We sell to builders of welding cells, and they keep asking for a six-axis hollow-wrist arc welding robot that they can drop into their own cells, with wire feeder, torch and a pedestal. Think 400 a year, priced in the middle of the market. It must reach 1,440 mm from the base axis to the wrist centre and carry 6 kg, with that load's centre of gravity up to 80 mm in front of the flange. The three big axes should do at least 150°/s and the wrist axes 300°/s. The base should turn at least 150° each way, and the torch has to come back within ±0.1 mm. Keep everything together under 260 kg, so the builders can lift it with what they have.

Some things are fixed. Cells have 220 V, with 1.5 kW on average to spare for the robot; the control cabinet is a separate job. The foot must fit four M16 on a 300 mm square, 400 mm above the floor on top of the pedestal. The torch cable is 30 mm thick. Torches mount on a 50 mm bore, with six M4 and a 6 mm dowel on a 62 mm circle. The feeder has two M10 threads 140 mm apart, and whatever carries it must take 150 N.

It will live in spatter and grinding dust. It must still know its position after a weekend without power. If one of the big axes ever runs on at full speed, it has to be stopped at the end of its travel, and getting it going again should be cheap. A fitter should be able to take the forearm off without rewiring the robot.

**Design reasoning**

**What the brief asks of the joints**

The worst weight case is the arm stretched out level with 6 kg on it. I estimate up to 520 N·m at J2 and 160 N·m at J3, both still to be tested. At J5 the load hangs 100 + 80 mm from the axis: 6 × 9.81 × 0.18 = 10.6 N·m. J1 stands upright and only accelerates.

**Layout**

1. **Reach.** The shoulder is 155 mm forward of J1 and the lower arm is 614 mm long. The forearm axis lies 200 mm above J3, with 640 mm to the wrist centre. Stretched out: 155 + 614 + √(200² + 640²) = 1,440 mm.

2. **J3 motor at the elbow, no parallel link.** A link would let this motor sit on the turret. At the elbow its 3 kg costs J2 only 3 × 9.81 × 0.614 = 18 N·m, about 4% of J2's rating. A link also needs a crank behind the elbow, where the feeder swings, and it cannot pass through J3's 225° of travel.

3. **Feeder behind the elbow.** On the turret, the torch cable would have to cross J2 and J3 as well. Here it runs straight into the forearm. At full stretch the feeder's middle lies about 90 mm behind the elbow axis, so the price is 5.1 × 9.81 × 0.52 = 26 N·m at J2. The tray is 4 mm steel with 26 mm flanges. Under 150 N at the feeder's middle it sees about 10 MPa at the edge of its seat.

4. **One lower arm, bowed outward.** The feeder's right flank is at y = −112. The arm's inner face stands at −128 to −135 through the middle, so the feeder swings past it.

**Keeping the middle hollow**

5. **J4.** A motor on the forearm axis would block the cable, so it sits 104.2 mm to the side. A 32:48 belt drives a 50:1 strain wave reducer with a 57 mm bore. Inside are an acetal liner (50 mm bore) and a guide tube (38 outside, 34 bore). The torch cable has 2 mm all round, and the 4.5 mm wrist leads lie in the 6 mm ring between the tubes.

6. **J5 and J6 motors in the forearm.** The wrist's cheeks are 22 and 29 mm thick beside the cable slot, so a 40 mm motor fits neither. Belts run down both sides under cast covers. J6 goes on through a mitre pair and a 12:90 spur pair to the hollow flange. Shims and an eccentric sleeve set the backlash to about 4 minutes of arc.

7. **J1.** A hollow cycloidal reducer takes a cable tube of 54 mm bore. Leads, harness, welding cable and gas hose pass through it, with slack in the base drum. Over 1,060 mm of free length, ±170° is 160° of twist a metre.

**Drives**

All six are 220 V servos with brakes. For J1 to J5, each rated torque is the lesser of the reducer's and the motor's through its gearing, less losses.

| Axis | Motor | Ratio | Rated / peak, N·m | Speed |
|---|---|---|---|---|
| J1 | 1.5 kW | 102 | 390 / 1,100 | 175°/s |
| J2 | 2 kW | 120 | 412 / 1,029 | 175°/s |
| J3 | 750 W | 120 | 167 / 410 | 185°/s |
| J4 | 400 W | 75 | 65 / 195 | 330°/s |
| J5 | 100 W | 81 | 18 / 44 | 360°/s |
| J6 | 100 W | 49 | 8 / 16 | 600°/s |

J6's peak is set by its mitre gears: 16 / 7.5 = 2.13 N·m, against the 2.2 they bear.

**Stopping a runaway axis**

8. **Pins that bend.** J1 to J3 end on steel pins with polyurethane pads, about 3° or 4° past the travel on J2 and J3. The pad takes jog speed. In a full-speed overrun the pin bends, goes on holding, and is renewed. A 22 mm S355 pin starts to bend fully at a nominal 22³/6 × 355 = 630 N·m, and hardens to about 870. J1 brings 310 J and J2 370 J, which takes 24° and 28° of bending. J3 brings 75 J to a 16 mm pin.

**Materials and making at 400 a year**

9. **Ductile iron for base and turret.** They hold the 22 mm pins, and I estimate 300 MPa at the socket mouths, too much for the casting alloy. Their mass loads no lifting joint. The elbow's alloy holds the 16 mm pin: by the same estimate 300 × (16/22)² = 160 MPa, close to its yield. That socket must be worked out before release, and bushed with steel if it gives.

10. **A356 aluminium, tempered to T6, for lower arm, elbow, forearm and side covers.** The lower arm casting should weigh about 9 kg. In iron it would weigh about 24 kg and add some 45 N·m to J2.

- **Sand castings:** cored, except the side covers, with draft and 3 mm of stock on most machined faces.
- **Pedestal:** laser-cut plates and a 200 mm square tube, welded. The top is faced afterwards, because welding pulls it.
- **Plates, brackets and gaskets:** laser-cut, some folded or tapped.
- **Wrist housing, its cap and the rear plate:** milled 6061.
- **Adapters, pulleys, shafts and pins:** turned. Gears are hobbed and case-hardened.
- **Hub cover:** moulded ABS. **Guide cap and lead guard:** sintered PA12.
- **Bought:** motors, reducers, bearings, mitre gears, belts, seals, connectors, feeder, shock sensor and torch.

**Cables, dust and lost positions**

- Power and encoder signals enter by separate sockets at the base's rear. Harness, welding cable and gas hose are clamped on both sides of J1, J2 and J3.
- A foam plug closes the cable tube, and the battery, belt and side covers sit on gaskets squeezed from 1.5 to 1.2 mm.
- A lithium cell in the base keeps the encoders' turn counts. It is changed through a small hatch, with the encoders' supply on, so that no count is lost.
- The J4 to J6 leads end in six couplings outside the elbow, so the forearm comes off unplugged.

**Order of assembly**

1. Weld and face the pedestal, then fit its two dowels.
2. On the bench, join J1 reducer, turret, base and cable tube; bolt the base down.
3. Add connector panel, J1 motor, J2 reducer and J2 motor.
4. Bolt on the lower arm, then the elbow with its J3 drive.
5. Build the wrist and set its backlash on the bench. Fit it to the forearm with its motors and belts.
6. Fit the forearm with its J4 reducer, then the J4 motor, slack belt and wired rear plate. Tension the belt through the window.
7. Fit torch guide, tray, feeder, insulator, shock sensor and torch.

**Check against the brief**

- Reach 1,440 mm: met to the nearest millimetre (1,439.5).
- 6 kg at 80 mm: met at J5, with 10.6 of the 12 N·m allowed on the wrist. Not shown at J3: an estimated 160 of 167 N·m leaves only 4%, so elbow and forearm have to be weighed, and J3 needs a larger reducer if they exceed it. **Missed for continuous work at J2:** 520 N·m at full level stretch is half the peak but over the 412 N·m mean. The controller must accelerate gently there, and constant work at full stretch shortens the reducer's life. Before release J2 needs a larger 120:1 reducer, with a mean rating above 520 N·m, a wider turret shoulder and lower arm hub to hold it, and its stop pin moved out to clear that hub. The model still has the smaller reducer, with the narrower shoulder and hub and the stop pin further in. Its motor can stay, at 6.4 × 120 × 0.8 = 614 N·m.
- 150 and 300°/s: met on J1 to J3 and J6; to be tested on J4 and J5. J2 and J3 need 25 × 120 = 3,000 rpm, their motors' rated speed; J1 (2,550) and J6 (2,450) stay below it. J4 and J5 run above theirs, so their torque there is to be tested.
- Base turn: met, ±170° for the 150° asked.
- ±0.1 mm: to be tested. J6's 4 minutes alone is 0.08 mm at a torch tip 71 mm off the axis, so the other axes' play must be added up first and, if the sum is over, J6's gears set closer.
- Mass under 260 kg: to be weighed; the budget is 225 kg.
- 220 V: met. 1.5 kW mean: to be tested.
- Foot pattern (M16 on 300 mm), 400 mm height (15 + 367 + 18), torch flange (50 mm bore, 62 mm circle), 30 mm cable (34 mm at the narrowest), feeder threads (M10, 140 mm apart): met.
- 150 N on the feeder's tray: met, at about 10 MPa of the 235 at which its steel yields.
- Spatter and dust, position after a weekend, runaway stop: to be tested. Restart is cheap, a turned pin and a pad, only if that test leaves reducer and socket sound.
- Forearm off without rewiring: met, but the feeder, the torch cable, the elbow's rear plate and the J4 belt have to be unplugged and taken off first, and J3 to J6 zeroed afterwards.
- Middle price: not costed. The hub cover's mould has only 400 pieces a year to pay for it.

Other weak spots: J5 and J6 are coupled, because J6's last pulley lies on the J5 axis, so the controller must correct for it. The wrist leads have 253 mm of free length and J4 draws up to 247; they need a slacker lay round the guide, or J4 less travel. The belt grooves want checking against the belt maker's drawing. The turret's motor pad, the forearm's arch and the side covers' rims are thick enough to hide shrinkage, so the first castings get sectioned there.

design.py (build123d, millimetres) builds the pieces and their assembly, and ends with product, the parts list, where each made piece names the folder of its shop programs. Its other words: bodies: what moves as one, the first standing still; joins: how the copies of a body hold; joints: a tree, each at 0 in the pose drawn; couples: gears, screws, belts and cables; cables: drawn only; order: each copy with the way it comes from, and how far; show: about six seconds of the product at work; stands: false if it is held, hung or bolted down; mounted: what a wall, door or bench holds; yearly: how many are made in a year; spec: the ratings, loads, sizes and flows of such a product; drives: what moves each axis; tools: tool points with their payload. Part 1 of 6:

FILE: design.py
"""Six-axis hollow-wrist arc welding robot: 6 kg, 1,440 mm, with wire feeder, torch and pedestal."""

import functools
import math
from bisect import bisect
from itertools import accumulate
from typing import NamedTuple

from build123d import *


# Each link has its own frame: X forward, Y to the robot's left, Z up, with the arm upright and the forearm level.


class Holes(NamedTuple):
    """Holes that are made from one side, with their mouths at that level. kind: through, blind, tap, tap through, ream, ream through."""

    side: str
    at: float
    spots: list
    d: float
    depth: float
    kind: str = "through"
    fine_pitch: float = 0


class Seat(NamedTuple):
    """Room that is milled from one side, from its floor up. kind: face, pocket, window, or fit (bored, with a lead-in)."""

    side: str
    at: float
    height: float
    outlines: list
    kind: str = "pocket"


class ToothForm(NamedTuple):
    """A toothed belt and its pulleys' grooves: the pitch line and the belt's back above the tooth tips, the groove's depth, and the radii of root and tip."""

    pitch_line: float
    back: float
    depth: float
    root: float
    tip: float


class Servo(NamedTuple):
    """An AC servo motor; stator, brake and encoder end that far behind its flange face."""

    frame: float
    flange: float
    stator: float
    brake: float
    encoder: float
    pilot: float
    pilot_height: float
    bolt_circle: float
    bolt: int
    bolts: int
    shaft: float
    shaft_length: float
    key: float
    plug: float


class Cycloid(NamedTuple):
    """A two-stage cycloidal reducer, measured from its carrier's face; the case's flange lies between two levels."""

    carrier: float
    length: float
    barrel: float
    flange: float
    levels: tuple
    case_circle: float
    case_bolt: int
    carrier_circle: float
    carrier_bolt: int
    carrier_bolts: int
    hub: float
    register: float


class Adapter(NamedTuple):
    """The disc between a casting and its motor; its nose is centred in the reducer's carrier."""

    outside: float
    thickness: float
    spigot: float
    bolt_circle: float
    bolt: int
    grease_circle: float
    grease_turn: float


def ring(circle, count, start=0.0, u=0.0, v=0.0):
    """Even spots on a bolt circle."""
    turns = [math.radians(start + 360 * k / count) for k in range(count)]
    return [(u + circle / 2 * math.cos(t), v + circle / 2 * math.sin(t)) for t in turns]


def grid(du, dv, u=0.0, v=0.0):
    """The four corners of a rectangle."""
    return [(u + a * du / 2, v + b * dv / 2) for a, b in ((1, 1), (-1, 1), (-1, -1), (1, -1))]


def rounds(d, spots=((0, 0),)):
    """Round outlines."""
    return [[(u, v, d / 2)] for u, v in spots]


def oblong(u0, u1, v0, v1, r):
    """A rounded rectangle, as its corner circles."""
    return [(u1 - r, v0 + r, r), (u1 - r, v1 - r, r), (u0 + r, v1 - r, r), (u0 + r, v0 + r, r)]


def grown(circles, by, u=0.0, v=0.0):
    """An outline offset outward, and moved."""
    return [(a + u, b + v, r + by) for a, b, r in circles]


def crowned(y0, y1, z0, z1, r):
    """A rounded rectangle whose top and bottom fall away from the parting at y = 0."""
    left, right = 0.04 * (y1 - r), 0.04 * (-y0 - r)
    return [(y1 - r, z0 + r + left, r), (y1 - r, z1 - r - 2 * left, r), (0, z1 - r, r), (y0 + r, z1 - r - right, r), (y0 + r, z0 + r + right, r), (0, z0 + r, r)]


def bends(circles):
    """The arcs of a band laid anticlockwise round circles (u, v, radius), as (u, v, radius, start, sweep); a negative radius is a hollow."""
    normals = [math.atan2(b[1] - a[1], b[0] - a[0]) - math.acos((a[2] - b[2]) / math.dist(a[:2], b[:2])) for a, b in zip(circles, circles[1:] + circles[:1])]
    return [(*c, normals[k - 1], math.copysign((math.copysign(1, c[2]) * (normals[k] - normals[k - 1])) % math.tau, c[2])) for k, c in enumerate(circles)]


def on_arc(arc, share):
    u, v, r, start, sweep = arc
    return u + r * math.cos(start + sweep * share), v + r * math.sin(start + sweep * share)


def along(circles, count, start=0.0):
    """Even spots round an outline."""
    fine = [on_arc(arc, k / 60) for arc in bends(circles) for k in range(61)]
    fine.append(fine[0])
    run = [0, *accumulate(math.dist(a, b) for a, b in zip(fine, fine[1:]))]
    marks = [(bisect(run, s := run[-1] * (k + start) / count) - 1, s) for k in range(count)]
    return [tuple(round(a + (b - a) * (s - run[i]) / (run[i + 1] - run[i]), 1) for a, b in zip(fine[i], fine[i + 1])) for i, s in marks]


def spigot(seat):
    """The radius of what is centred in a seat of that diameter."""
    return (seat - PLAY) / 2


def pilot(size):
    """The radius of a motor's or reducer's pilot (h7), or of what is centred in one."""
    return (size - PILOT_PLAY) / 2


def seat_for(size):
    """The diameter of the seat for a pilot; the boring head ends at 100."""
    return size + MILLED_PLAY * (size > 100)


def journal(bore):
    """The radius of what a ring of that bore is pressed on to."""
    return (bore + JOURNAL) / 2


def groove(bore, d, z, width):
    """A groove in a bore, as points of a half section going down."""
    return [(bore / 2, z + width), (d / 2, z + width), (d / 2, z), (bore / 2, z)]


def zero_mark(side, face, start, end):
    """A slot in a link's face. At the axis's zero it lines up with one in the next link, and a gauge drops into both."""
    return Seat(side, face + (-MARK_DEPTH if side[0] == "+" else MARK_DEPTH), MARK_DEPTH, [[(*start, MARK_WIDTH / 2), (*end, MARK_WIDTH / 2)]])


def set_screw_threads(radius, z, d, depth):
    """Two threads in a hub, a quarter turn apart; the first is over the shaft's flat."""
    return [Holes(side, radius, [(0, z)], d, depth, "tap through") for side in ("+X", "+Y")]


def pin_socket(face, d):
    """The bored socket of a stop pin, in the middle of its face."""
    (u, v, _), = face.outlines[0]
    return Seat(face.side, face.at + (-PIN_DEPTH if face.side[0] == "+" else PIN_DEPTH), PIN_DEPTH, rounds(d, [(u, v)]), "fit")


def hole_and_slot(dowels):
    """What takes a pair of dowels: a reamed hole for the second, and for the first a slot that points at it, so that their distance may stray."""
    (u, v), other = dowels.spots
    du, dv = ((b - a) * DOWEL_TRAVEL / 2 / math.dist((u, v), other) for a, b in zip((u, v), other))
    r, deep = (dowels.d + PILOT_PLAY) / 2, dowels.depth + 0.5 * dowels.kind.endswith("through")
    return dowels._replace(spots=[other]), Seat(dowels.side, dowels.at + (-deep if dowels.side[0] == "+" else deep), deep, [[(u - du, v - dv, r), (u + du, v + dv, r)]])


def sealed_pilot(side, face, d, depth, u=0.0, v=0.0):
    """A pilot bore whose stepped mouth holds an O-ring."""
    way = -1 if side[0] == "+" else 1
    return [Seat(side, face + way * GLAND_DEPTH, GLAND_DEPTH, rounds(d + 2 * GLAND_WIDTH, [(u, v)])), Seat(side, face + way * depth, depth - GLAND_DEPTH, rounds(seat_for(d), [(u, v)]), "fit")]


# Shop standards
PITCH = {3: 0.5, 4: 0.7, 5: 0.8, 6: 1.0, 8: 1.25, 10: 1.5, 12: 1.75, 16: 2.0}
CORE = {3: 2.5, 4: 3.3, 5: 4.2, 6: 5.0, 8: 6.8, 10: 8.5, 12: 10.2, 16: 14.0}
CLEAR = {3: 3.4, 4: 4.5, 5: 5.5, 6: 6.6, 8: 9.0, 10: 11.0, 12: 13.5, 16: 18.0}
HEAD = {3: 5.5, 4: 7.0, 5: 8.5, 6: 10.0, 8: 13.0, 10: 16.0, 12: 18.0, 16: 24.0}  # ISO 4762
DRILL_POINT = 140
PLAY = 0.04  # a pilot or shaft is this much under its bore
PILOT_PLAY = 0.02
MILLED_PLAY = 0.04  # seats over 100 are milled to the top of H7, and gauged
JOURNAL = 0.008  # a ball bearing's journal (k5, m5), and a dowel (m6), are this much over their bores; its seat has the outer ring's size (J7, or H7 where the ring floats)
PRESS = 0.012  # a seat that must have no play (N7) is this much under the outer ring, and takes a C3 bearing
DOWEL_TRAVEL = 1  # a dowel's slot is this much longer than wide
LEAD_IN = 0.5
EDGE_BREAK = 0.4  # on cut edges that a hand meets
STOCK = 3  # on machined faces of castings
GASKET_SHEET, GASKET = 1.5, 1.2  # soft rubber as cut, and as its screws squeeze it
CORD, GLAND_WIDTH, GLAND_DEPTH = 2.5, 3.4, 1.9  # face O-rings
BARREL_CORD, BARREL_GROOVE = 2, 1.55  # O-rings on the reducers' barrels
FINE_CORD, FINE_WIDTH, FINE_DEPTH = 1.5, 2, 1.15  # O-rings in the adapters' faces
BACKLASH = 0.06  # a hobbed tooth is this much thin
WASHER = {4: (4.3, 9, 0.8), 6: (6.4, 12, 1.6), 8: (8.4, 16, 1.6), 10: (10.5, 20, 2), 12: (13, 24, 2.5), 16: (17, 30, 3)}  # ISO 7089, 300 HV
MARK_WIDTH, MARK_DEPTH = 6, 4

# Axes
PEDESTAL_HEIGHT = 400
SHOULDER_X, SHOULDER_Z = 155, 450
ARM_LENGTH = 614
ELBOW_RISE = 200
FOREARM_LENGTH = 640
FLANGE_REACH = 100
POSE = {"J1": 0, "J2": 23, "J3": 9, "J4": 0, "J5": 48, "J6": 0}  # from the upright zero; J2, J3 and J5 count forward and down
TRAVEL = {"J1": (-170, 170), "J2": (-90, 155), "J3": (-140, 85), "J4": (-150, 150), "J5": (-90, 135), "J6": (-210, 210)}

# Motors and reducers
SERVO_2000 = Servo(130, 12, 100, 138, 165, 110, 6, 145, 8, 4, 22, 55, 6, 22)
SERVO_1500 = SERVO_2000._replace(stator=86, brake=124, encoder=151)
SERVO_750 = Servo(80, 8, 85, 118, 140, 70, 3, 90, 5, 4, 19, 35, 6, 16)
SERVO_400 = Servo(60, 8, 72, 104, 124, 50, 3, 70, 4, 4, 14, 30, 5, 9)
SERVO_100 = Servo(40, 6, 52, 80, 100, 30, 2.5, 46, 4, 2, 8, 25, 0, 8)
J2_REDUCER = Cycloid(135, 65, 160, 190, (21, 45), 175, 8, 96, 12, 10, 36, 44)
J3_REDUCER = Cycloid(104, 56, 124, 145, (18, 38), 135, 6, 70, 10, 8, 30, 38)
CASE_BOLTS = 16
J2_ADAPTER = Adapter(176, 24, 124, 158, 8, 154, 18)
J3_ADAPTER = Adapter(128, 26, 96, 114, 6, 106, 22.5)
SPIGOT, NOSE_LENGTH, REGISTER_DEPTH, HEAD_POCKET, HEAD_POCKET_TOP = 4, 28, 9, 21, 9
J1_RATIO, J2_RATIO, J3_RATIO, J4_RATIO, J5_RATIO = 32.54, 120, 120, 50, 50
# Grease goes in on the carrier's side of J1 to J3 (base, adapters), through the reducer, and out on the case's side (turret, lower arm)
GREASE_WAY, CROSS_WAY_DEPTH, CROSS_PLUG, CROSS_PLUG_LENGTH, CROSS_THREAD = 6, 12.5, 8, 6, 8.5

# Pedestal
FLOOR_PLATE, FLOOR_THICKNESS = 500, 15
TOP_PLATE, TOP_THICKNESS, PLATE_CORNER = 360, 18, 20  # faced after welding, and left bare, which earths the pedestal to the base
COLUMN, COLUMN_WALL = 200, 6
COLUMN_HEIGHT = PEDESTAL_HEIGHT - FLOOR_THICKNESS - TOP_THICKNESS
GUSSET_THICKNESS = 10
GUSSET = [(0, 0), (140, 0), (140, 25), (65, COLUMN_HEIGHT), (0, COLUMN_HEIGHT)]
ANCHOR_HOLES = Holes("+Z", FLOOR_THICKNESS, grid(430, 430), 22, FLOOR_THICKNESS)  # M20 floor anchors

# Base: 340 mm foot, four M16 on a 300 mm square, four M10 jacking holes, a 12 H7 locating hole and a slot that points at it
FOOT_PITCH, JACK_PITCH, FOOT_THICKNESS, FOOT_CORNER = 300, 260, 20, 20
FOOT = [c for (x, y), (a, b) in zip(grid(FOOT_PITCH, FOOT_PITCH), ring(2 * 459, 4, 90)) for c in ((x, y, FOOT_CORNER), (a, b, -300))]
DECK_TOP, DECK_UNDER, BASE_REAR = 150, 130, -238
DRUM = [(0, 10), (155, 10), (154.5, 23), (151, 27), (148, 144), (146, 150), (141, DECK_TOP + STOCK), (0, DECK_TOP + STOCK)]
DRUM_ROOM = [(0, -40), (139, -40), (143, -STOCK), (140.5, 131), (134, 138), (92, 138), (80, DECK_UNDER - STOCK), (0, DECK_UNDER - STOCK)]
REAR_BOX, REAR_BOX_TOP = oblong(BASE_REAR - 5, -60, -118, 118, 14), 135
J1_CARRIER, J1_CARRIER_Z = 150, 146
J1_BARREL, J1_FLANGE, J1_FLANGE_LEVELS, J1_LENGTH = 182, 222, (18, 44), 68
TUBE_OUTSIDE, TUBE_BORE, TUBE_TOP, TUBE_FLANGE = 60, 54, 272, 6
BUNDLE = [(9, -4.5, -7.2), (6, -10, -0.9), (9, 4.5, -7.2), (6, 10, -0.9), (16, 0, 5)]  # the turret motors' leads and the harness: diameter, and place in the bundle
BUNDLE_IN_TUBE, HOSES_IN_TUBE, TUBE_PLUG = (0, 10), [(-9, -13), (9, -15)], 20  # the cables pass loose, and turn in a foam plug that keeps spatter out of the base
# J1 to J3 stop on padded pins of ductile steel in cast abutments. The pad takes jog speed; in a full-speed overrun the pin bends, goes on holding, and is then drawn by its thread and renewed.
# A 22 mm pin bends at 630 to 870 N m (27 kN at most) and takes J1's 310 J or J2's 370 J, with rotor and weight, in 24 or 28 degrees; J3's 16 mm pin (10.5 kN at most) takes its 75 J in 15
PIN_D, ELBOW_PIN_D, PIN_DEPTH, PIN_FREE, PIN_PRESS = 22, 16, 34, 32, 0.04
J1_STOP, STOP_BOSS, STOP_BOSS_UNDER, TUNNEL_ROOF = (-205, 0), 60, 112, 115  # the roof is a 20 mm slab from wall to wall
PAD_BORE, PAD_D, PAD_LENGTH, STOP_FOOT = 22, 30, 22, 4  # J1 to J3 meet such a pad a few degrees past each end of their travel
STOP_HEIGHT = STOP_FOOT + PAD_LENGTH
TOP_PLATE_THREADS = Holes("+Z", TOP_THICKNESS, grid(FOOT_PITCH, FOOT_PITCH), 16, TOP_THICKNESS, "tap through")
TOP_PLATE_DOWELS = Holes("+Z", TOP_THICKNESS, [(100, 150), (-100, -150)], 12, TOP_THICKNESS, "ream through")
BASE_SOLE = Seat("-Z", 0, STOCK + 1, [oblong(BASE_REAR - 8, 174, -174, 174, 4)], "face")
BASE_UNDER_DECK = Seat("-Z", DECK_UNDER, STOCK + 1, rounds(172))
BASE_TUBE_SEAT = sealed_pilot("-Z", DECK_UNDER, TUBE_OUTSIDE, 18)
BASE_CARRIER_HOLES = Holes("-Z", DECK_UNDER, ring(118, 9, 30), CLEAR[10], J1_CARRIER_Z - DECK_UNDER)
BASE_TUBE_THREADS = Holes("-Z", DECK_UNDER, ring(78, 4, 45), 5, 10, "tap")
BASE_EARTH_THREAD = Holes("-Z", DECK_UNDER, [(-73, 0)], 4, 7.5, "tap")
BASE_DOWEL_HOLE, BASE_DOWEL_SLOT = hole_and_slot(Holes("-Z", 0, TOP_PLATE_DOWELS.spots, TOP_PLATE_DOWELS.d, FOOT_THICKNESS + 2, "ream through"))
BASE_DECK = Seat("+Z", DECK_TOP, STOCK + 1, rounds(300), "face")
BASE_PILOT = Seat("+Z", J1_CARRIER_Z, DECK_TOP - J1_CARRIER_Z, rounds(seat_for(J1_CARRIER)), "fit")
BASE_BOLT_FACES = Seat("+Z", FOOT_THICKNESS, 4, [[(math.copysign(JACK_PITCH / 2, x), y, 9), (x, y, 16)] for x, y in TOP_PLATE_THREADS.spots])
BASE_BOLT_HOLES = Holes("+Z", FOOT_THICKNESS, TOP_PLATE_THREADS.spots, CLEAR[16], FOOT_THICKNESS)
BASE_JACK_THREADS = Holes("+Z", FOOT_THICKNESS, grid(JACK_PITCH, FOOT_PITCH), 10, FOOT_THICKNESS, "tap through")
BASE_STOP_FACE = Seat("+Z", DECK_TOP, STOCK + 1, rounds(STOP_BOSS + 4, [J1_STOP]))
BASE_STOP_SOCKET = pin_socket(BASE_STOP_FACE, PIN_D)
BASE_KNOCK_OUT = Holes("+Z", BASE_STOP_SOCKET.at, [J1_STOP], 10, BASE_STOP_SOCKET.at - STOP_BOSS_UNDER)
BASE_MARK = zero_mark("+Z", DECK_TOP, (-181, 0), (-172, 0))
GREASE_RISER, GREASE_Z = (0, 36), 138
BASE_GREASE_FACE = Seat("+Y", 145, 5, rounds(20, [(0, GREASE_Z)]))
BASE_GREASE_THREAD = Holes("+Y", BASE_GREASE_FACE.at, [(0, GREASE_Z)], 12, 14, "tap")
BASE_GREASE_WAY = Holes("+Y", BASE_GREASE_FACE.at, BASE_GREASE_THREAD.spots, CORE[12], BASE_GREASE_FACE.at - GREASE_RISER[1], "blind")
BASE_GREASE_RISER = Holes("+Z", J1_CARRIER_Z, [GREASE_RISER], GREASE_WAY, J1_CARRIER_Z - GREASE_Z, "blind")
BASE_CLAMP_R, BASE_CLAMP_TURNS = 81, (110, 250)  # under the deck, a clip for the harness and leads and a twin clamp for welding cable and gas hose
BASE_CLAMP_THREADS = Holes("-Z", DECK_UNDER, [ring(2 * BASE_CLAMP_R, 1, turn)[0] for turn in BASE_CLAMP_TURNS], 6, 11, "tap")
BASE_REAR_FACE = Seat("-X", BASE_REAR, 8, [oblong(-122, 122, -6, 140, 4)], "face")
BASE_WINDOW = Seat("-X", BASE_REAR + 12, 12, [oblong(-96, 96, 22, 114, 11)], "window")
BASE_PLATE_THREADS = Holes("-X", BASE_REAR, [(y, z) for y in (-101, -30, 41, 101) for z in (15, 121)], 4, 7, "tap")

# Connector plate, with the encoders' battery board behind it
PANEL, PANEL_THICKNESS = oblong(-110, 110, 8, 128, 8), 4
PANEL_X = BASE_REAR - GASKET
SOCKETS, SOCKET_CUTOUT, SOCKET_PITCH = [(72, 68), (10, 68)], (35, 86), (32, 103)  # size 16B bulkhead housings, upright; 57 wide over their levers
SOCKET_THREADS = Holes("-X", PANEL_X - PANEL_THICKNESS, [p for s in SOCKETS for p in grid(*SOCKET_PITCH, *s)], 4, PANEL_THICKNESS, "tap through")
WELD_SOCKET, WELD_SOCKET_D, GAS_GLAND = (-46, 42), 24, (-82, 42)
GLAND_THREAD, GLAND_PITCH = 16, 1.5
PANEL_GLAND_THREAD = Holes("-X", PANEL_X - PANEL_THICKNESS, [GAS_GLAND], GLAND_THREAD, PANEL_THICKNESS, "tap through", GLAND_PITCH)
BOARD_OUTLINE, BOARD_THICKNESS, BOARD_PITCH, BOARD_AT, BOARD_RISE = oblong(-34, 34, -22, 22, 2), 1.6, (60, 36), (-59, 86), 20
CELL_PEGS = [(-23.25, 6), (23.25, -6)]  # of an AA holder
PANEL_BOARD_THREADS = Holes("-X", PANEL_X - PANEL_THICKNESS, grid(*BOARD_PITCH, *BOARD_AT), 3, PANEL_THICKNESS, "tap through")
CELL_WINDOW, CELL_COVER, CELL_COVER_THICKNESS = oblong(-29, 29, -12, 12, 4), oblong(-38.5, 38.5, -16.5, 16.5, 4), 3  # the cell is changed through the plate
CELL_COVER_SPOTS = [(-34, 0), (34, 0)]
CELL_COVER_THREADS = Holes("-X", PANEL_X - PANEL_THICKNESS, [(BOARD_AT[0] + u, BOARD_AT[1] + v) for u, v in CELL_COVER_SPOTS], 3, PANEL_THICKNESS, "tap through")
EARTH_THREAD = Holes("+X", PANEL_X, [(-22, 29)], 4, PANEL_THICKNESS, "tap through")
LUG_OFFSET, LUG_HEIGHT = 7.5, 10

# Turret, with the J1 spur stage under its dome
DISH_RIM = 154
DISH = [(0, DISH_RIM - 2 * STOCK), (170, DISH_RIM - 2 * STOCK), (170, 214), (167.5, 226), (160, 237), (146, 246), (112, 259), (0, 268)]
DISH_ROOM = [(0, 112), (160, 120), (163, DISH_RIM - 2 * STOCK), (163, 213), (160, 224), (154, 232), (142, 239), (108, 252), (0, 252)]
J1_SEAT_Z = J1_CARRIER_Z + J1_FLANGE_LEVELS[1]
GEAR_ROOM_TOP = 240
TURRET_HUB = [(88, J1_SEAT_Z - STOCK), (113, J1_SEAT_Z - STOCK), (113, 212), (101, 222), (101, 259), (60, 262), (52, 270), (0, 270), (0, GEAR_ROOM_TOP - STOCK), (88, GEAR_ROOM_TOP - STOCK)]
SHOULDER = [  # y, and the side outline there
    (-58, [(116, 230, 34), (SHOULDER_X, SHOULDER_Z, 103), (74, 232, 30)]),
    (-52, [(118, 230, 37), (SHOULDER_X, SHOULDER_Z, 104.5), (73, 232, 34)]),
    (0, [(126, 230, 38), (SHOULDER_X, SHOULDER_Z, 106), (70, 232, 36)]),
    (25, [(123, 230, 37), (154, 443, 100), (70.5, 232, 35)]),
    (70, [(109, 230, 35), (147, 388, 78), (69, 232, 30)]),
    (115, [(87, 230, 30), (116, 310, 51), (66, 232, 22)]),
    (148, [(69, 230, 14), (76, 250, 13), (64, 232, 11.5)]),
]
SCOOP_LAND = [(15, 570), (15, 470), (19, 430), (24, 408), (32, 397), (60, 381), (170, 375), (170, 570)]  # y, z: blunts the scoop's rim
TURRET_WALL, NECK_ROOM_TOP = 7, 368
J1_MODULE, CENTRE_TEETH, PINION_TEETH = 1.5, 100, 32
J1_MOTOR_X, J1_MOTOR_Z = -J1_MODULE * (CENTRE_TEETH + PINION_TEETH) / 2, 275
MOTOR_PAD = [(-148, 222, 10), (-38, 246, 9), (-38, 271, 9), (-162, 271, 9), (-162, 250, 9)]
J1_LUG, J1_LUG_HALF = [(204, 191, 8), (204, 208, 8), (155, 226, 8), (155, 176, 8)], 15
J1_BUTTRESS, J1_SHELF = [(179, 180, 6), (179, 214, 6), (150, 228, 6), (150, 172, 6)], (196, 205)  # the shelf ties it to the hub
GEAR_BEARING, TUBE_SEAL = (70, 90, 10), (60, 75, 8)  # 6814; shaft seal
GEAR_Z, GEAR_WIDTH, GEAR_SHOULDER, SLEEVE_FLANGE, SLEEVE_BORE = 219, 16, 22, 104, 62
J2_SEAM, J2_CARRIER_Y = -65, -20
J2_AXIS = (SHOULDER_X, SHOULDER_Z)
J2_STOP = ring(2 * 135, 1, 238, *J2_AXIS)[0]
J2_ABUTMENT, J2_ABUTMENT_END = [(*J2_STOP, 34), (46, J2_STOP[1] + 14, 30)], 6  # inside the shoulder, in one with its side, its back and the reducer's cup
TURRET_RIM = Seat("-Z", DISH_RIM, 7, rounds(344), "face")
TURRET_SEAT = Seat("-Z", J1_SEAT_Z, STOCK + 1, rounds(232))
TURRET_GEAR_ROOM = Seat("-Z", GEAR_ROOM_TOP, GEAR_ROOM_TOP - J1_SEAT_Z, rounds(seat_for(J1_BARREL)), "fit")
TURRET_BEARING_SEAT = Seat("-Z", GEAR_ROOM_TOP + 11.5, 11.5, rounds(GEAR_BEARING[1]), "fit")  # the outer ring floats
TURRET_SEAL_SEAT = Seat("-Z", TURRET_BEARING_SEAT.at + 10, 10, rounds(TUBE_SEAL[1]), "fit")
TURRET_TUBE_HOLE = Seat("-Z", 281, 20, rounds(64), "window")
TURRET_CASE_THREADS = Holes("-Z", J1_SEAT_Z, ring(204, 8, 22.5), 8, 16, "tap")
TURRET_J1_MARK = zero_mark("-Z", DISH_RIM, (-172, 0), (-161, 0))
TURRET_MOTOR_FACE = Seat("+Z", J1_MOTOR_Z, 7, [oblong(-174, -26, -76, 76, 11)])
TURRET_MOTOR_SEAT = sealed_pilot("+Z", J1_MOTOR_Z, SERVO_1500.pilot, SERVO_1500.pilot_height + 1, J1_MOTOR_X)
PINION_ROOM, PINION_FLOOR = 56, 215
TURRET_PINION_ROOM = Seat("+Z", PINION_FLOOR, TURRET_MOTOR_SEAT[1].at - PINION_FLOOR, rounds(PINION_ROOM, [(J1_MOTOR_X, 0)]))
TURRET_MOTOR_THREADS = Holes("+Z", J1_MOTOR_Z, ring(SERVO_1500.bolt_circle, 4, 45, J1_MOTOR_X), 8, 15, "tap")
TURRET_PLUG, TURRET_CLAMP, CLAMP_POST = (-10, 80), (-4, -80), (6.4, 18, 45)  # a twin clamp on a post holds welding cable and gas hose between J1 and J2
TURRET_PLUG_FACES = Seat("+Z", 259, 8, rounds(19, [TURRET_PLUG, TURRET_CLAMP]))
TURRET_CLAMP_THREAD = Holes("+Z", TURRET_PLUG_FACES.at, [TURRET_CLAMP], 6, 11, "tap")
TURRET_PLUG_THREADS = Holes("+Z", TURRET_PLUG_FACES.at, [TURRET_PLUG], 8, TURRET_PLUG_FACES.at - GEAR_ROOM_TOP, "tap through")
TURRET_SEAM_FACE = Seat("-Y", J2_SEAM + 2, STOCK + 1, rounds(208, [J2_AXIS]))
TURRET_CUP = Seat("-Y", J2_CARRIER_Y - 3, 40, rounds(J2_REDUCER.flange + 4, [J2_AXIS]))
TURRET_CARRIER_SEAT = Seat("-Y", J2_CARRIER_Y, 3, rounds(seat_for(J2_REDUCER.carrier), [J2_AXIS]), "fit")
TURRET_INPUT_HOLE = Seat("-Y", -2, 18, rounds(J2_REDUCER.register + 2, [J2_AXIS]), "window")
TURRET_CARRIER_HOLES = Holes("-Y", J2_CARRIER_Y, ring(J2_REDUCER.carrier_circle, J2_REDUCER.carrier_bolts, 0, *J2_AXIS), CLEAR[12], 16)
TURRET_ADAPTER_THREADS = Holes("-Y", TURRET_CUP.at, ring(J2_ADAPTER.bolt_circle, 4, 0, *J2_AXIS), 8, 23, "tap through")
TURRET_STOP_FACE = Seat("-Y", -38, 22, rounds(46, [J2_STOP]))  # room for the pin to bend
TURRET_STOP_SOCKET = pin_socket(TURRET_STOP_FACE, PIN_D)
TURRET_J2_MARK = zero_mark("-Y", TURRET_SEAM_FACE.at, (SHOULDER_X + 102, SHOULDER_Z), (SHOULDER_X + 110, SHOULDER_Z))
TURRET_ADAPTER_FACE = Seat("+Y", 0, STOCK + 2, rounds(J2_ADAPTER.outside + 6, [J2_AXIS]))
TURRET_ADAPTER_SEAT = sealed_pilot("+Y", 0, J2_ADAPTER.spigot, SPIGOT, *J2_AXIS)
BUNDLE_D, BUNDLE_SCREW, BUNDLE_FACE_X = 26, (-12, 446), 43  # a clip behind the shoulder holds the harness and the turret motors' leads
BUNDLE_PAD = oblong(BUNDLE_FACE_X - STOCK, 60, BUNDLE_SCREW[1] - 11, BUNDLE_SCREW[1] + 11, 4)
TURRET_BUNDLE_FACE = Seat("-X", BUNDLE_FACE_X, STOCK + 1, [oblong(-32, 32, BUNDLE_SCREW[1] - 14, BUNDLE_SCREW[1] + 14, 11)])
TURRET_BUNDLE_THREAD = Holes("-X", BUNDLE_FACE_X, [BUNDLE_SCREW], 6, 11, "tap")

# Lower arm: rows of (height above J2, y from, y to, front, back, fullness)
ARM_ROWS = [
    (0, -121, -41, -104, 104, 5),
    (90, -142, -60, -87, 89, 5),
    (170, -176, -105, -66, 71, 4.5),
    (260, -198, -130, -55, 62, 4.5),
    (350, -201, -135, -52, 60, 4.5),
    (440, -190, -128, -56, 63, 4.5),
    (530, -167, -104, -71, 75, 5),
    (ARM_LENGTH, -148, -79, -84, 84, 5),
]
ARM_WALL, ARM_HOLLOW = 9, (56, 566)
J3_SEAM, J3_CARRIER_Y = -100, -62
J3_AXIS = (0, ARM_LENGTH)
HARNESS_IN, HARNESS_OUT = [(0, 173, 23), (0, 227, 23)], [(2, 485, 23), (-14, 495, 23)]  # the harness's 41 mm plug passes both
HOSE_CLAMPS, HOSE_CLAMP_X = [(-146, 175), (-164, 362)], -73
WELD_CABLE_D, GAS_HOSE_D, TWIN_PITCH, TWIN_HEIGHT, TWIN_LENGTH = 16, 10, 29, 26, 22
HARNESS_D, HARNESS_CLAMP, HARNESS_CLAMP_Y = 16, (-50, 183), -100  # this clip and the window beside it lie below the wire feeder's swing
CLAMP_PAD = (-61, 156, 195)  # its rear end, and its heights
EXIT_CLIP, EXIT_CLIP_Y, EXIT_RISE, EXIT_PAD = (-68, 482), -180, 15, 20  # the harness leaves the hub cover's foot, and joins the welding cable's loop
J2_LUGS, J3_LUGS = (42.5, 148, 124, (-99, -67)), (-33.5, 118, -92, (-128, -101))  # the stop pads meet their radial faces: angle, radius, the back's height, y
ARM_J2_FACE = Seat("+Y", J2_SEAM, 6, [[(0, 0, 108), (0, 30, 100)]])
ARM_J2_SEAT = Seat("+Y", J2_SEAM - 22, 22, rounds(seat_for(J2_REDUCER.barrel)), "fit")
ARM_J2_ROOM = Seat("+Y", -104, 17, rounds(144))
ARM_J3_FACE = Seat("+Y", J3_SEAM, 6, [[(0, ARM_LENGTH, 88), (0, ARM_LENGTH - 14, 86)]])
ARM_J3_SEAT = Seat("+Y", J3_SEAM - 20, 20, rounds(seat_for(J3_REDUCER.barrel), [J3_AXIS]), "fit")
ARM_J3_ROOM = Seat("+Y", -129, 9, rounds(112, [J3_AXIS]))
ARM_CLAMP_FACE = Seat("+Y", HARNESS_CLAMP_Y, 2 * STOCK, [oblong(CLAMP_PAD[0] - 5, 4, CLAMP_PAD[1] - 3, CLAMP_PAD[2] + 3, 11)])
ARM_CLAMP_THREAD = Holes("+Y", HARNESS_CLAMP_Y, [HARNESS_CLAMP], 6, 11, "tap")
ARM_EARTH_THREAD = Holes("+Y", HARNESS_CLAMP_Y, [(HARNESS_CLAMP[0] + 17, HARNESS_CLAMP[1] + 5)], 4, 7.5, "tap")
ARM_MARKS = [zero_mark("+Y", J2_SEAM, (102, 0), (110, 0)), zero_mark("+Y", J3_SEAM, (-89, ARM_LENGTH), (-83, ARM_LENGTH))]
ARM_J2_HOLES = Holes("-Y", -95, ring(J2_REDUCER.case_circle, CASE_BOLTS, 11.25), CLEAR[8], 30)
ARM_J2_SINKS = Seat("-Y", ARM_J2_HOLES.at, 50, rounds(WASHER[8][1] + 1, ARM_J2_HOLES.spots))
ARM_J3_HOLES = Holes("-Y", -124, ring(J3_REDUCER.case_circle, CASE_BOLTS, 11.25, *J3_AXIS), CLEAR[6], 24)
ARM_J3_SINKS = Seat("-Y", ARM_J3_HOLES.at, 42, rounds(WASHER[6][1] + 1, ARM_J3_HOLES.spots))
ARM_J2_PLUG_THREADS = Holes("-Y", -117, [(-40, 0)], 8, 13, "tap through")
ARM_J2_PLUG_FACES = Seat("-Y", ARM_J2_PLUG_THREADS.at, 8, rounds(18, ARM_J2_PLUG_THREADS.spots))
ARM_J3_PLUG_THREADS = Holes("-Y", -144, [(-38, ARM_LENGTH - 12)], 8, 15, "tap through")
ARM_J3_PLUG_FACES = Seat("-Y", ARM_J3_PLUG_THREADS.at, 10, rounds(18, ARM_J3_PLUG_THREADS.spots))
ARM_CAP_THREADS = [Holes("-Y", -144, [(-30, 644), (30, 644)], 4, 9.5, "tap"), Holes("-Y", -162, [(-28, 527), (28, 527)], 4, 9.5, "tap")]
ARM_CAP_FACES = [Seat("-Y", h.at, 10, rounds(16, h.spots)) for h in ARM_CAP_THREADS]
ARM_EXIT_FACE = Seat("-Y", EXIT_CLIP_Y, 2 * STOCK, [grown(oblong(-20, 20, -18, 34, 9), 0, *EXIT_CLIP)])
ARM_EXIT_THREAD = Holes("-Y", EXIT_CLIP_Y, [EXIT_CLIP], 6, 11, "tap")
ARM_HOSE_FACES = Seat("-X", HOSE_CLAMP_X, STOCK + 1, rounds(30, HOSE_CLAMPS))
ARM_HOSE_THREADS = Holes("-X", HOSE_CLAMP_X, HOSE_CLAMPS, 6, 11, "tap")
CAP, CAP_NOTCH = [(0, ARM_LENGTH, 77), (0, 500, 44)], [(-20, 488, 13), (-62, 501, 11), (-55, 472, 8)]  # the notch lets the harness out
CAP_LAYERS, CAP_RIM = [(-128, -0.6), (-144, 0.1), (-160, 1.2), (-185, 5.4), (-199, 15), (-205, 32)], -142
CAP_ROOM = [(-127, 2.4), (-144, 3.1), (-160, 4.2), (-184.2, 8.2), (-196.7, 16.9), (-202, 32.5)]
BOSS_FILLET = 1.5  # half the wall, where the screws' bosses stand in the dome

# Elbow: rows of (x, y from, y to, z from, z to, corner)
ELBOW_REAR, ELBOW_NOSE, ROOT_X = 45, 248, 250
ELBOW_ROWS = [
    (ELBOW_REAR - 2 * STOCK, -110, 154, 126, 278, 42),
    (105, -110, 154, 126, 278, 42),
    (140, -103, 154, 127, 277, 42),
    (175, -80, 152, 131, 270, 42),
    (206, -62, 147, 140, 256, 41),
    (219, -55, 132, 150, 246, 38),
    (227, -50, 74, 163, 237, 33),
]
ELBOW_WALL, ELBOW_HOLLOW = 8, (57, 206)
ELBOW_SECTION = crowned(*ELBOW_ROWS[0][1:])
NOSE = [(0, 100), (66, 100), (74, 135), (83, 180), (86, 215), (86, 244), (85, ELBOW_NOSE), (84, ELBOW_NOSE + 2 * STOCK), (0, ELBOW_NOSE + 2 * STOCK)]
J3_BARREL = [(0, J3_SEAM - 1), (83, J3_SEAM - 1), (84.5, -94), (87, 0), (86, 38), (82, 44), (0, 44)]
WEB, WEB_RECESS = [(0, 0, 80), (204, 158, 38), (73, 150, 30), (36, 128, -7), (10, 100, 21)], [(109, 40, 14), (165, 101, 12), (100, 100, 12)]
FEEDER_SEAT, FEEDER_SEAT_Z = oblong(-69, 6, 30, 122, 9), 118  # short enough for the cutter of the rear face
ELBOW_RELIEF = oblong(-58, 61, 30, 102, 12)  # cored out under the feeder's seat
J3_STOP = ring(2 * 106, 1, 62.5)[0]
J3_ABUTMENT = [(*J3_STOP, 23), (78, 132, 20)]  # on the web, in one with the barrel and the box
J3_PLATE_Y = -42
J4_AXIS = (0, ELBOW_RISE)
J4_FIXED, J4_BODY, J4_FLANGE, J4_PILOT, J4_SLEEVE, J4_BORE = 112, 128, 154, 100, 66, 57
J4_FACE_X, J4_WALL_X, J4_FLANGE_THICKNESS = 178, 160, 20
J4_MOTOR_Y, J4_MOTOR_X, PLATE_THICKNESS = 104.2, 76, 4
J4_PLATE = [(26, -27, 8), (26, 27, 8), (12, 42, 8), (-16, 42, 8), (-26, 27, 8), (-26, -27, 8), (-12, -49, 8)]
J4_SLOTS, SLOT_TRAVEL = [(12, 42), (-16, 42), (-12, -49)], 4
ELBOW_SEAM_FACE = Seat("-Y", J3_SEAM + 2, STOCK + 1, rounds(174))
ELBOW_CUP = Seat("-Y", J3_CARRIER_Y - 3, 33, rounds(J3_REDUCER.flange + 5))
ELBOW_CARRIER_SEAT = Seat("-Y", J3_CARRIER_Y, 3, rounds(seat_for(J3_REDUCER.carrier)), "fit")
ELBOW_INPUT_HOLE = Seat("-Y", -44, 18, rounds(J3_REDUCER.register + 2), "window")
ELBOW_CARRIER_HOLES = Holes("-Y", J3_CARRIER_Y, ring(J3_REDUCER.carrier_circle, J3_REDUCER.carrier_bolts), CLEAR[10], 16)
ELBOW_ADAPTER_THREADS = Holes("-Y", ELBOW_CUP.at, ring(J3_ADAPTER.bolt_circle, 4), 6, 23, "tap through")
ELBOW_STOP_FACE = Seat("-Y", -68, STOCK + 1, rounds(30, [J3_STOP]))
ELBOW_STOP_SOCKET = pin_socket(ELBOW_STOP_FACE, ELBOW_PIN_D)
ELBOW_J3_MARK = zero_mark("-Y", ELBOW_SEAM_FACE.at, (-89, 0), (-83, 0))
ELBOW_SIDE_THREADS = Holes("-Y", -87, [(158, 174), (158, 212)], 6, 9, "tap")  # for the user's hose brackets
ELBOW_SIDE_FACES = Seat("-Y", ELBOW_SIDE_THREADS.at, 12, rounds(12, ELBOW_SIDE_THREADS.spots))
ELBOW_MOTOR_ROOM = Seat("+Y", J3_PLATE_Y, 87, rounds(J3_ADAPTER.outside + 16))
ELBOW_ADAPTER_SEAT = sealed_pilot("+Y", J3_PLATE_Y, J3_ADAPTER.spigot, SPIGOT)
ELBOW_NOSE_FACE = Seat("+X", ELBOW_NOSE, 7, rounds(176, [J4_AXIS]), "face")
ELBOW_SHROUD = Seat("+X", 222, 26, rounds(J4_FLANGE + 4, [J4_AXIS]))
ELBOW_REDUCER_ROOM = Seat("+X", J4_FACE_X + 4, 40, rounds(J4_BODY + 3, [J4_AXIS]))
ELBOW_J4_SEAT = Seat("+X", J4_FACE_X, 4, rounds(seat_for(J4_FIXED), [J4_AXIS]), "fit")
ELBOW_PULLEY_HOLE = Seat("+X", J4_WALL_X - 4, 22, rounds(84, [J4_AXIS]), "window")
ELBOW_J4_HOLES = Holes("+X", J4_FACE_X, ring(98, 12, 15, *J4_AXIS), CLEAR[6], J4_FACE_X - J4_WALL_X)
ELBOW_J4_MARK = zero_mark("+X", ELBOW_NOSE, (0, ELBOW_RISE + 84.5), (0, ELBOW_RISE + 91))
ELBOW_REAR_FACE = Seat("-X", ELBOW_REAR, 7, [grown(ELBOW_SECTION, 2)])
ELBOW_WINDOW = Seat("-X", ELBOW_HOLLOW[0] + 1, 13, [grown(ELBOW_SECTION, -13)], "window")
ELBOW_SCREW_FACE = Seat("-X", J4_WALL_X, STOCK + 1, rounds(112, [J4_AXIS]))
ELBOW_MOTOR_FACE = Seat("-X", J4_MOTOR_X, J4_MOTOR_X - ELBOW_REAR + 1, [grown(J4_PLATE, 2, J4_MOTOR_Y, ELBOW_RISE)])
ELBOW_MOTOR_WINDOW = oblong(J4_MOTOR_Y - 34, J4_MOTOR_Y + 34, ELBOW_RISE - 43, ELBOW_RISE + 33, 7)
ELBOW_TAIL_NOTCH = [(112, 150, 7), (124, 156, 7), (114, 166, 8)]  # the J4 motor's two tails pass the bulkhead under its plate
ELBOW_MOTOR_THREADS = Holes("-X", J4_MOTOR_X, [(J4_MOTOR_Y + y, ELBOW_RISE + z) for y, z in J4_SLOTS], 5, 12, "tap through")
RIM_SPOTS = [(-103.5, 175), (-103.5, 229), (-70, 268.6), (0, 271.5), (66, 266.2), (138, 251.2), (147.5, 200), (141, 152), (66, 135.2), (0, 132.5), (-66, 135.2)]  # the first two also hold the cable bracket
ELBOW_PLATE_THREADS = Holes("-X", ELBOW_REAR, RIM_SPOTS, 4, 8, "tap")
ELBOW_DOWELS = Holes("-X", ELBOW_REAR, [(-103.5, 202), (147.5, 222)], 4, 7, "ream")
ELBOW_FEEDER_FACE = Seat("+Z", FEEDER_SEAT_Z, 5, [oblong(-84, 12, -62, 26, 11)])
ELBOW_FEEDER_THREADS = Holes("+Z", FEEDER_SEAT_Z, grid(30, 44, -30, -18), 6, 12, "tap")
ELBOW_TOP_FACE = Seat("+Z", 281, STOCK + 1, [oblong(52, 152, -76, 54, 11)])  # a raised flat for the user's valves
VALVE_PAD = oblong(58, 146, 264, ELBOW_TOP_FACE.at + STOCK + 1, 9)
RATING_PAD, RATING_PAD_Y = oblong(58, 104, 172, 232, 4), -112  # a cast pad for the rating plate
REAR_PLATE, REAR_PLATE_X = grown(ELBOW_SECTION, -1), ELBOW_REAR - GASKET
REAR_OUTSIDE = REAR_PLATE_X - PLATE_THICKNESS
LINER_OUTSIDE, LINER_BORE, LINER_FLANGE, LINER_REAR = 55, 50, 72, 29
# The torch cable runs in a guide tube of its own, which is shut in between a seat in the forearm and one in a cap on the rear plate; the wrist's leads lie in the 6 mm ring between guide and liner
GUIDE_OUTSIDE, GUIDE_BORE, GUIDE_SEAT, GUIDE_SOCKET, GUIDE_FRONT, GUIDE_FLOAT = 38, 34, 38.3, 38.2, 52, 1
GUIDE_CAP_ROOM, GUIDE_CAP_WALL, GUIDE_CAP_LEVELS, GUIDE_CAP_SLOT, GUIDE_CAP_EARS, EAR_THICKNESS = 68, 3, (30, 37, 39), 22, ring(106, 2, 45), 4
GRIP_LEVELS, GRIP_BACK, GRIP_LANES = (36, 44), 26, (8.25, 2.75, -2.75, -8.25)  # a rubber block in the cap's side takes the leads' twist off their couplings
GRIP_TONGUE, GRIP_TONGUE_WIDTH, GRIP_SQUEEZE, GRIP_HOLE = 1.5, 3, 0.4, 4.1
HARNESS_SOCKET, HARNESS_SOCKET_D, SIGNAL_SOCKET, SIGNAL_SOCKET_D, SIGNAL_BRANCH_D = (-68, 168), 36, (-72, 214), 28, 10
PLUG_NOSE, PLUG_NOSE_HEIGHT, PLUG_NOSE_TURNS = 28, 23, (205, 160)  # both plugs are angled toward the harness's clip
CABLE_BRACKET, CLIP_SPACER = [(-103.5, 175, 7), (-103.5, 229, 7), (-157, 217, 7), (-157, 133, 7), (-145, 133, 7)], (6.4, 15, 8)  # it lies in the sector that the lower arm never enters
BRACKET_THREADS = Holes("+Z", PLATE_THICKNESS, [(-152, 212), (-152, 154)], 6, PLATE_THICKNESS, "tap through")
# The rear plate is wired on the bench: nine short leads run from the sockets to the entry frame beside them, and a guard stands between them and the pulley
ENTRY_AT, ENTRY_FRAME, ENTRY_THICKNESS, ENTRY_WINDOW, ENTRY_SPOTS = (-50, 251), oblong(-33, 33, -12, 12, 4), 12, oblong(-20, 20, -8, 8, 4.5), [(-27, 0), (27, 0)]
ENTRY_LEADS = [(-35, 247.5, 4.5), (-42, 247.5, 4.5), (-49, 247.5, 4.5), (-36, 254.5, 4.5), (-44, 254.5, 5), (-53, 254.5, 6), (-56.5, 247.5, 5), (-64.5, 247.5, 6), (-63, 255, 5)]  # y, z, diameter
GUARD_WALL, GUARD_LENGTH, GUARD_EDGE, GUARD_FEET = 2.5, 90, 8, [(2, 54), (2, -54)]
# Outside, the leads of J4 to J6 end in six couplings on a bracket, so that the forearm and the J4 motor come off unplugged
PLUG_BRACKET_Y, PLUG_SHEET, PLUG_FOOT, PLUG_NECK, PLUG_FOOT_HOLES = 22, 3, 34, (245, 263), (14, 27)
COUPLING_THREAD, COUPLING_SPOTS, LEAD_GROMMET, LEAD_GROMMET_D = 12, [(x, z) for z in (250, 269) for x in (10, -9, -28)], (-19, 232), 16
PLUG_LEG = [(23, PLUG_NECK[1] + 3, -3), (14, 273, 6), (-32, 273, 6), (-32, 226, 6), (-10, 226, 6), (-1, 237, -3), (17, 243, 3), (23, PLUG_NECK[0] - 2, -2)]
# The J4 belt is tensioned and gauged through a window, with the pulley's bearing in its seat
TAIL_GROMMET, TAIL_GROMMET_D, TAILS = (114, 158), 20, [(-3, -2, 6), (3.5, 1.5, 5)]
BELT_WINDOW = [(*TAIL_GROMMET, 12), (124, 222, 8), *((J4_MOTOR_Y + y, ELBOW_RISE + z, 8) for y, z in (*J4_SLOTS[:2], (-34, 26), (-34, -26), J4_SLOTS[2]))]
BELT_COVER, BELT_COVER_THICKNESS, BELT_COVER_SPOTS = grown(BELT_WINDOW, 10), 3, along(grown(BELT_WINDOW, 5), 6, 0.6)
PULLEY_BEARING, PULLEY_BEARING_X, BEARING_BOSS = (65, 85, 10), 44, 93  # a 6813 carries the J4 pulley beside its belt; its outer ring floats in the rear plate

# Wire feeder and its tray
TRAY_THICKNESS, TRAY_RADIUS, TRAY_FLANGE = 4, 4, 26
TRAY_X, TRAY_Y, TRAY_FLANGE_END = (-290, 2), (-92, 28), -26
FEEDER_AT = (-160, 0, FEEDER_SEAT_Z + TRAY_THICKNESS)
FEEDER_BOLTS, FEEDER_SLOT, FEEDER_BACK = [(-240, -36), (-100, -36)], 30, 10  # two M10, 140 apart; the slots take up the torch cable's slack
TRAY_CLIP_THREADS = Holes("-Z", 0, [(-170, -74), (-280, -74)], 6, TRAY_THICKNESS, "tap through")  # gas hose and feeder lead run inside the tray's channel, clear of the lower arm
LID_HINGE, LID_OPEN = (0, -22, 180), 90
COUPLING_AT, COUPLING_D, COUPLING_LENGTH = (-950, -520), 24, 60  # the wire conduit's far end lies on the floor

# Forearm, measured from the wrist centre
ROOT = ROOT_X - FOREARM_LENGTH
FOREARM = [(0, 0, 50), (-260, -290, 400), (-336, 76, 28), (-338, -6, 26), (-222, -181, -180)]
NECK = [(0, ROOT - 2 * STOCK), (83, ROOT - 2 * STOCK), (84, ROOT + 2), (84, ROOT + 10), (76, ROOT + 17), (68, ROOT + 30), (61, ROOT + 48), (44, ROOT + 72), (0, ROOT + 80)]
PRONG_FACE, POCKET_FLOOR, RIM = 76, 62, 10

FORK = [(60, -37, 20), (60, 37, 20), (-104, 37, 20), (-140, 64, -20), (-160, 0, 43), (-140, -64, -20), (-104, -37, 20)]
MOTOR_ROOM = oblong(-340, -213, 31, 97, 10)
LEAD_WAY, LEAD_WAY_HALF, LEAD_LANES, LEAD_Z = (33, 58), 16, (-9.75, -3.25, 3.25, 9.75), 42  # the wrist motors' leads
COVER_LAYERS, COVER_ROOM = [(0, 0), (4, 0.3), (8, 0.9), (14, 3), (17.5, 6.7), (19, 13)], [(-4, RIM), (11, RIM + 0.8), (14, RIM + 4)]
COVER_Y, COVER_SCREW_SEAT = PRONG_FACE + GASKET, 7
COVER_SPOTS = along(grown(FOREARM, -RIM / 2), 12, 0.1)
J5_MOTOR, J6_MOTOR, IDLER = (-245.6, 68), (-299.6, 68), (-150.8, 40)
WRIST_PLATE, WRIST_SLOTS = oblong(-38, 38, -23, 24, 7), [(30, 17), (-30, 13), (-30, -13)]
SEAT_SLOTS, SEAT_BOSS = [(30, 21), (-37, 6), (30, -21)], 28
J5_OUTPUT, J5_PILOT, J5_FLANGE, J5_FACE_Y = 56, 60, 76, 46
J5_CASE_SPOTS = ring(68, 8, 22.5)
FOREARM_ROOT_FACE = Seat("-X", ROOT, 7, rounds(172), "face")
FOREARM_PILOT = Seat("-X", ROOT + 4, 4, rounds(J4_PILOT), "fit")
FOREARM_LINER_SEAT = Seat("-X", ROOT + 8, 4, rounds(LINER_FLANGE), "fit")
FOREARM_CABLE_BORE = Seat("-X", ROOT + 43, 35, rounds(LINER_BORE))
FOREARM_GUIDE_SEAT = Seat("-X", ROOT + GUIDE_FRONT, ROOT + GUIDE_FRONT - FOREARM_CABLE_BORE.at, rounds(GUIDE_SEAT), "fit")
FOREARM_GUIDE_LIP = Seat("-X", ROOT + GUIDE_FRONT + 6, 6, rounds(GUIDE_BORE + 1), "window")
FOREARM_ROOT_THREADS = Holes("-X", ROOT, ring(141, 12, 15), 5, 11, "tap")
FOREARM_J4_MARK = zero_mark("-X", ROOT, (0, 84.5), (0, 91))
J5_PIN = (44, -10)  # with the left cover off, a 4 mm pin passes into the wrist at J5's zero
FOREARM_J5_PIN_HOLE = Holes("+Y", PRONG_FACE, [J5_PIN], 4, PRONG_FACE - 57, "ream through")


def prong_work(side, motor):
    """What is machined on one side of the forearm."""
    way = 1 if side[0] == "+" else -1
    x, z = motor
    return {
        "cover face": Seat(side, way * PRONG_FACE, STOCK + 1, [grown(FOREARM, 2)]),
        "belt pocket": Seat(side, way * POCKET_FLOOR, PRONG_FACE - POCKET_FLOOR, [grown(FOREARM, -RIM)]),
        "motor window": Seat(side, way * 48, 14, [oblong(x - 24, x + 24, z - 33, z + 23, 6)], "window"),
        "wrist bore": Seat(side, way * 55, 7, rounds(J5_PILOT), "fit"),
        "cover threads": Holes(side, way * PRONG_FACE, COVER_SPOTS, 4, 9.5, "tap"),
        "wrist threads": Holes(side, way * POCKET_FLOOR, J5_CASE_SPOTS, 3, 5, "tap through"),
        "motor plate threads": Holes(side, way * POCKET_FLOOR, [(x + a, z + b) for a, b in WRIST_SLOTS], 4, 8, "tap"),
    }


LEFT_PRONG, RIGHT_PRONG = prong_work("+Y", J5_MOTOR), prong_work("-Y", J6_MOTOR)
FOREARM_IDLER_ROOM = Seat("-Y", -49, 13, [[(IDLER[0] + a * SLOT_TRAVEL / 2, IDLER[1], SEAT_BOSS / 2 + 1) for a in (-1, 1)]])
FOREARM_IDLER_THREADS = Holes("-Y", -POCKET_FLOOR, [(IDLER[0] + a, IDLER[1] + b) for a, b in SEAT_SLOTS], 4, 7.5, "tap")

# Toothed belts, by their pitch; the pulleys have the curvilinear grooves of 3GT and of 5M (ISO 13050 H)
BELT_KIND = {3: "3GT", 5: "5M"}
TOOTH_FORM, FLANK_FLARE = {3: ToothForm(0.38, 1.3, 1.17, 0.9, 0.3), 5: ToothForm(0.57, 1.7, 2.16, 1.6, 0.48)}, 10
J4_TEETH, J5_TEETH, J6_MOTOR_TEETH, J6_TEETH = (32, 48), (16, 26), (16, 28), (16, 60)
J4_BELT_X, J5_BELT_Y, J6_BELT_Y = 55, 77.5, (68.5, 76)
NARROW_BELT, WIDE_BELT = 6, 9

# Wrist
CASE, CASE_REAR, CASE_FRONT, CAP_FRONT = oblong(-55, 55, -56, 56, 16), 42, 72, 92
CHEEK_R, CHEEK_Y, CHEEK_FILLET, CABLE_SLOT, CAP_CHAMFER = 40, 55, 9, (-26, 33), 2
# J6's last stage is a lapped, profile-shifted spur pair. An eccentric sleeve sets it to 0.02 of backlash, and a shim behind each mitre gear sets those to 0.04:
# 4 minutes of arc at the flange. Both are set on the bench, with the trunnion bolted to the housing for the trial
J6_MODULE, RING_TEETH, COUNTER_TEETH, J6_SHIFT, J6_THIN = 0.8, 90, 12, 0.45, 0.01
MITRE_MODULE, MITRE_TEETH, MITRE_THIN = 1, 20, 0.02
COUNTER_Y = -J6_MODULE * (RING_TEETH + COUNTER_TEETH) / 2
MITRE_FRONT, MITRE_BACK, SHIM, SHAFT, FLAT = 7.5, 20, 0.5, 8, 3.5
KEY, KEY_Z, KEY_FLOOR = 2, (9, 19), 2.8  # DIN 6885
COUNTER_SLEEVE_D, ECCENTRIC, GEAR_FLOOR, LOCK_X, LOCK_FLAT = 24, 0.5, 47, 30, 10
CLAMP_GAP = 0.2  # the cap and the tool flange land on the crossed roller bearing's rings, which slide into place (H7, g5), not on metal; flange sealant fills the gaps
CAP_BACK = CASE_FRONT + CLAMP_GAP
DOUBLE_ROW, BEARING_698, BEARING_6808, J6_BEARING, J6_SEAL, J6_REAR_SEAL = (8, 22, 11), (8, 19, 6), (40, 52, 7), (70, 86, 8), (75, 90, 8), (55, 63, 5)
COUNTER_BEARINGS_X = (MITRE_BACK + SHIM, GEAR_FLOOR - BEARING_698[2])
FLANGE_BORE, FLANGE_CIRCLE = 50, 62
J5_OUTPUT_SPOTS = ring(46, 8)
TRUNNION_PILOT, TRUNNION_DEPTH, TRUNNION_COLLAR, MITRE_ROOM = 37, 2, 11.5, 19
TRUNNION_SPOTS = [p for start in (60, 120) for p in ring(31, 2, start)]
APEX = -CHEEK_Y - COUNTER_Y  # of the mitre gears, from the right cheek's face
WRIST_GEAR_ROOM = Seat("+X", GEAR_FLOOR, CASE_FRONT - GEAR_FLOOR, rounds(80))
WRIST_TUBE_SEAT = Seat("+X", CASE_REAR - 1, GEAR_FLOOR - CASE_REAR + 1, rounds(J6_REAR_SEAL[0]), "fit")
WRIST_SLEEVE_SEAT = Seat("+X", COUNTER_BEARINGS_X[0], CASE_FRONT - COUNTER_BEARINGS_X[0], rounds(COUNTER_SLEEVE_D, [(COUNTER_Y, ECCENTRIC)]), "fit")
WRIST_COUNTER_ROOM = Seat("+X", -11.5, COUNTER_BEARINGS_X[0] + 11.5, rounds(22, [(COUNTER_Y, 0)]))
WRIST_CAP_THREADS = Holes("+X", CASE_FRONT, grid(86, 88), 5, 11, "tap")
WRIST_DOWELS = Holes("+X", CASE_FRONT, [(20, 49), (20, -49)], 4, 7, "ream")
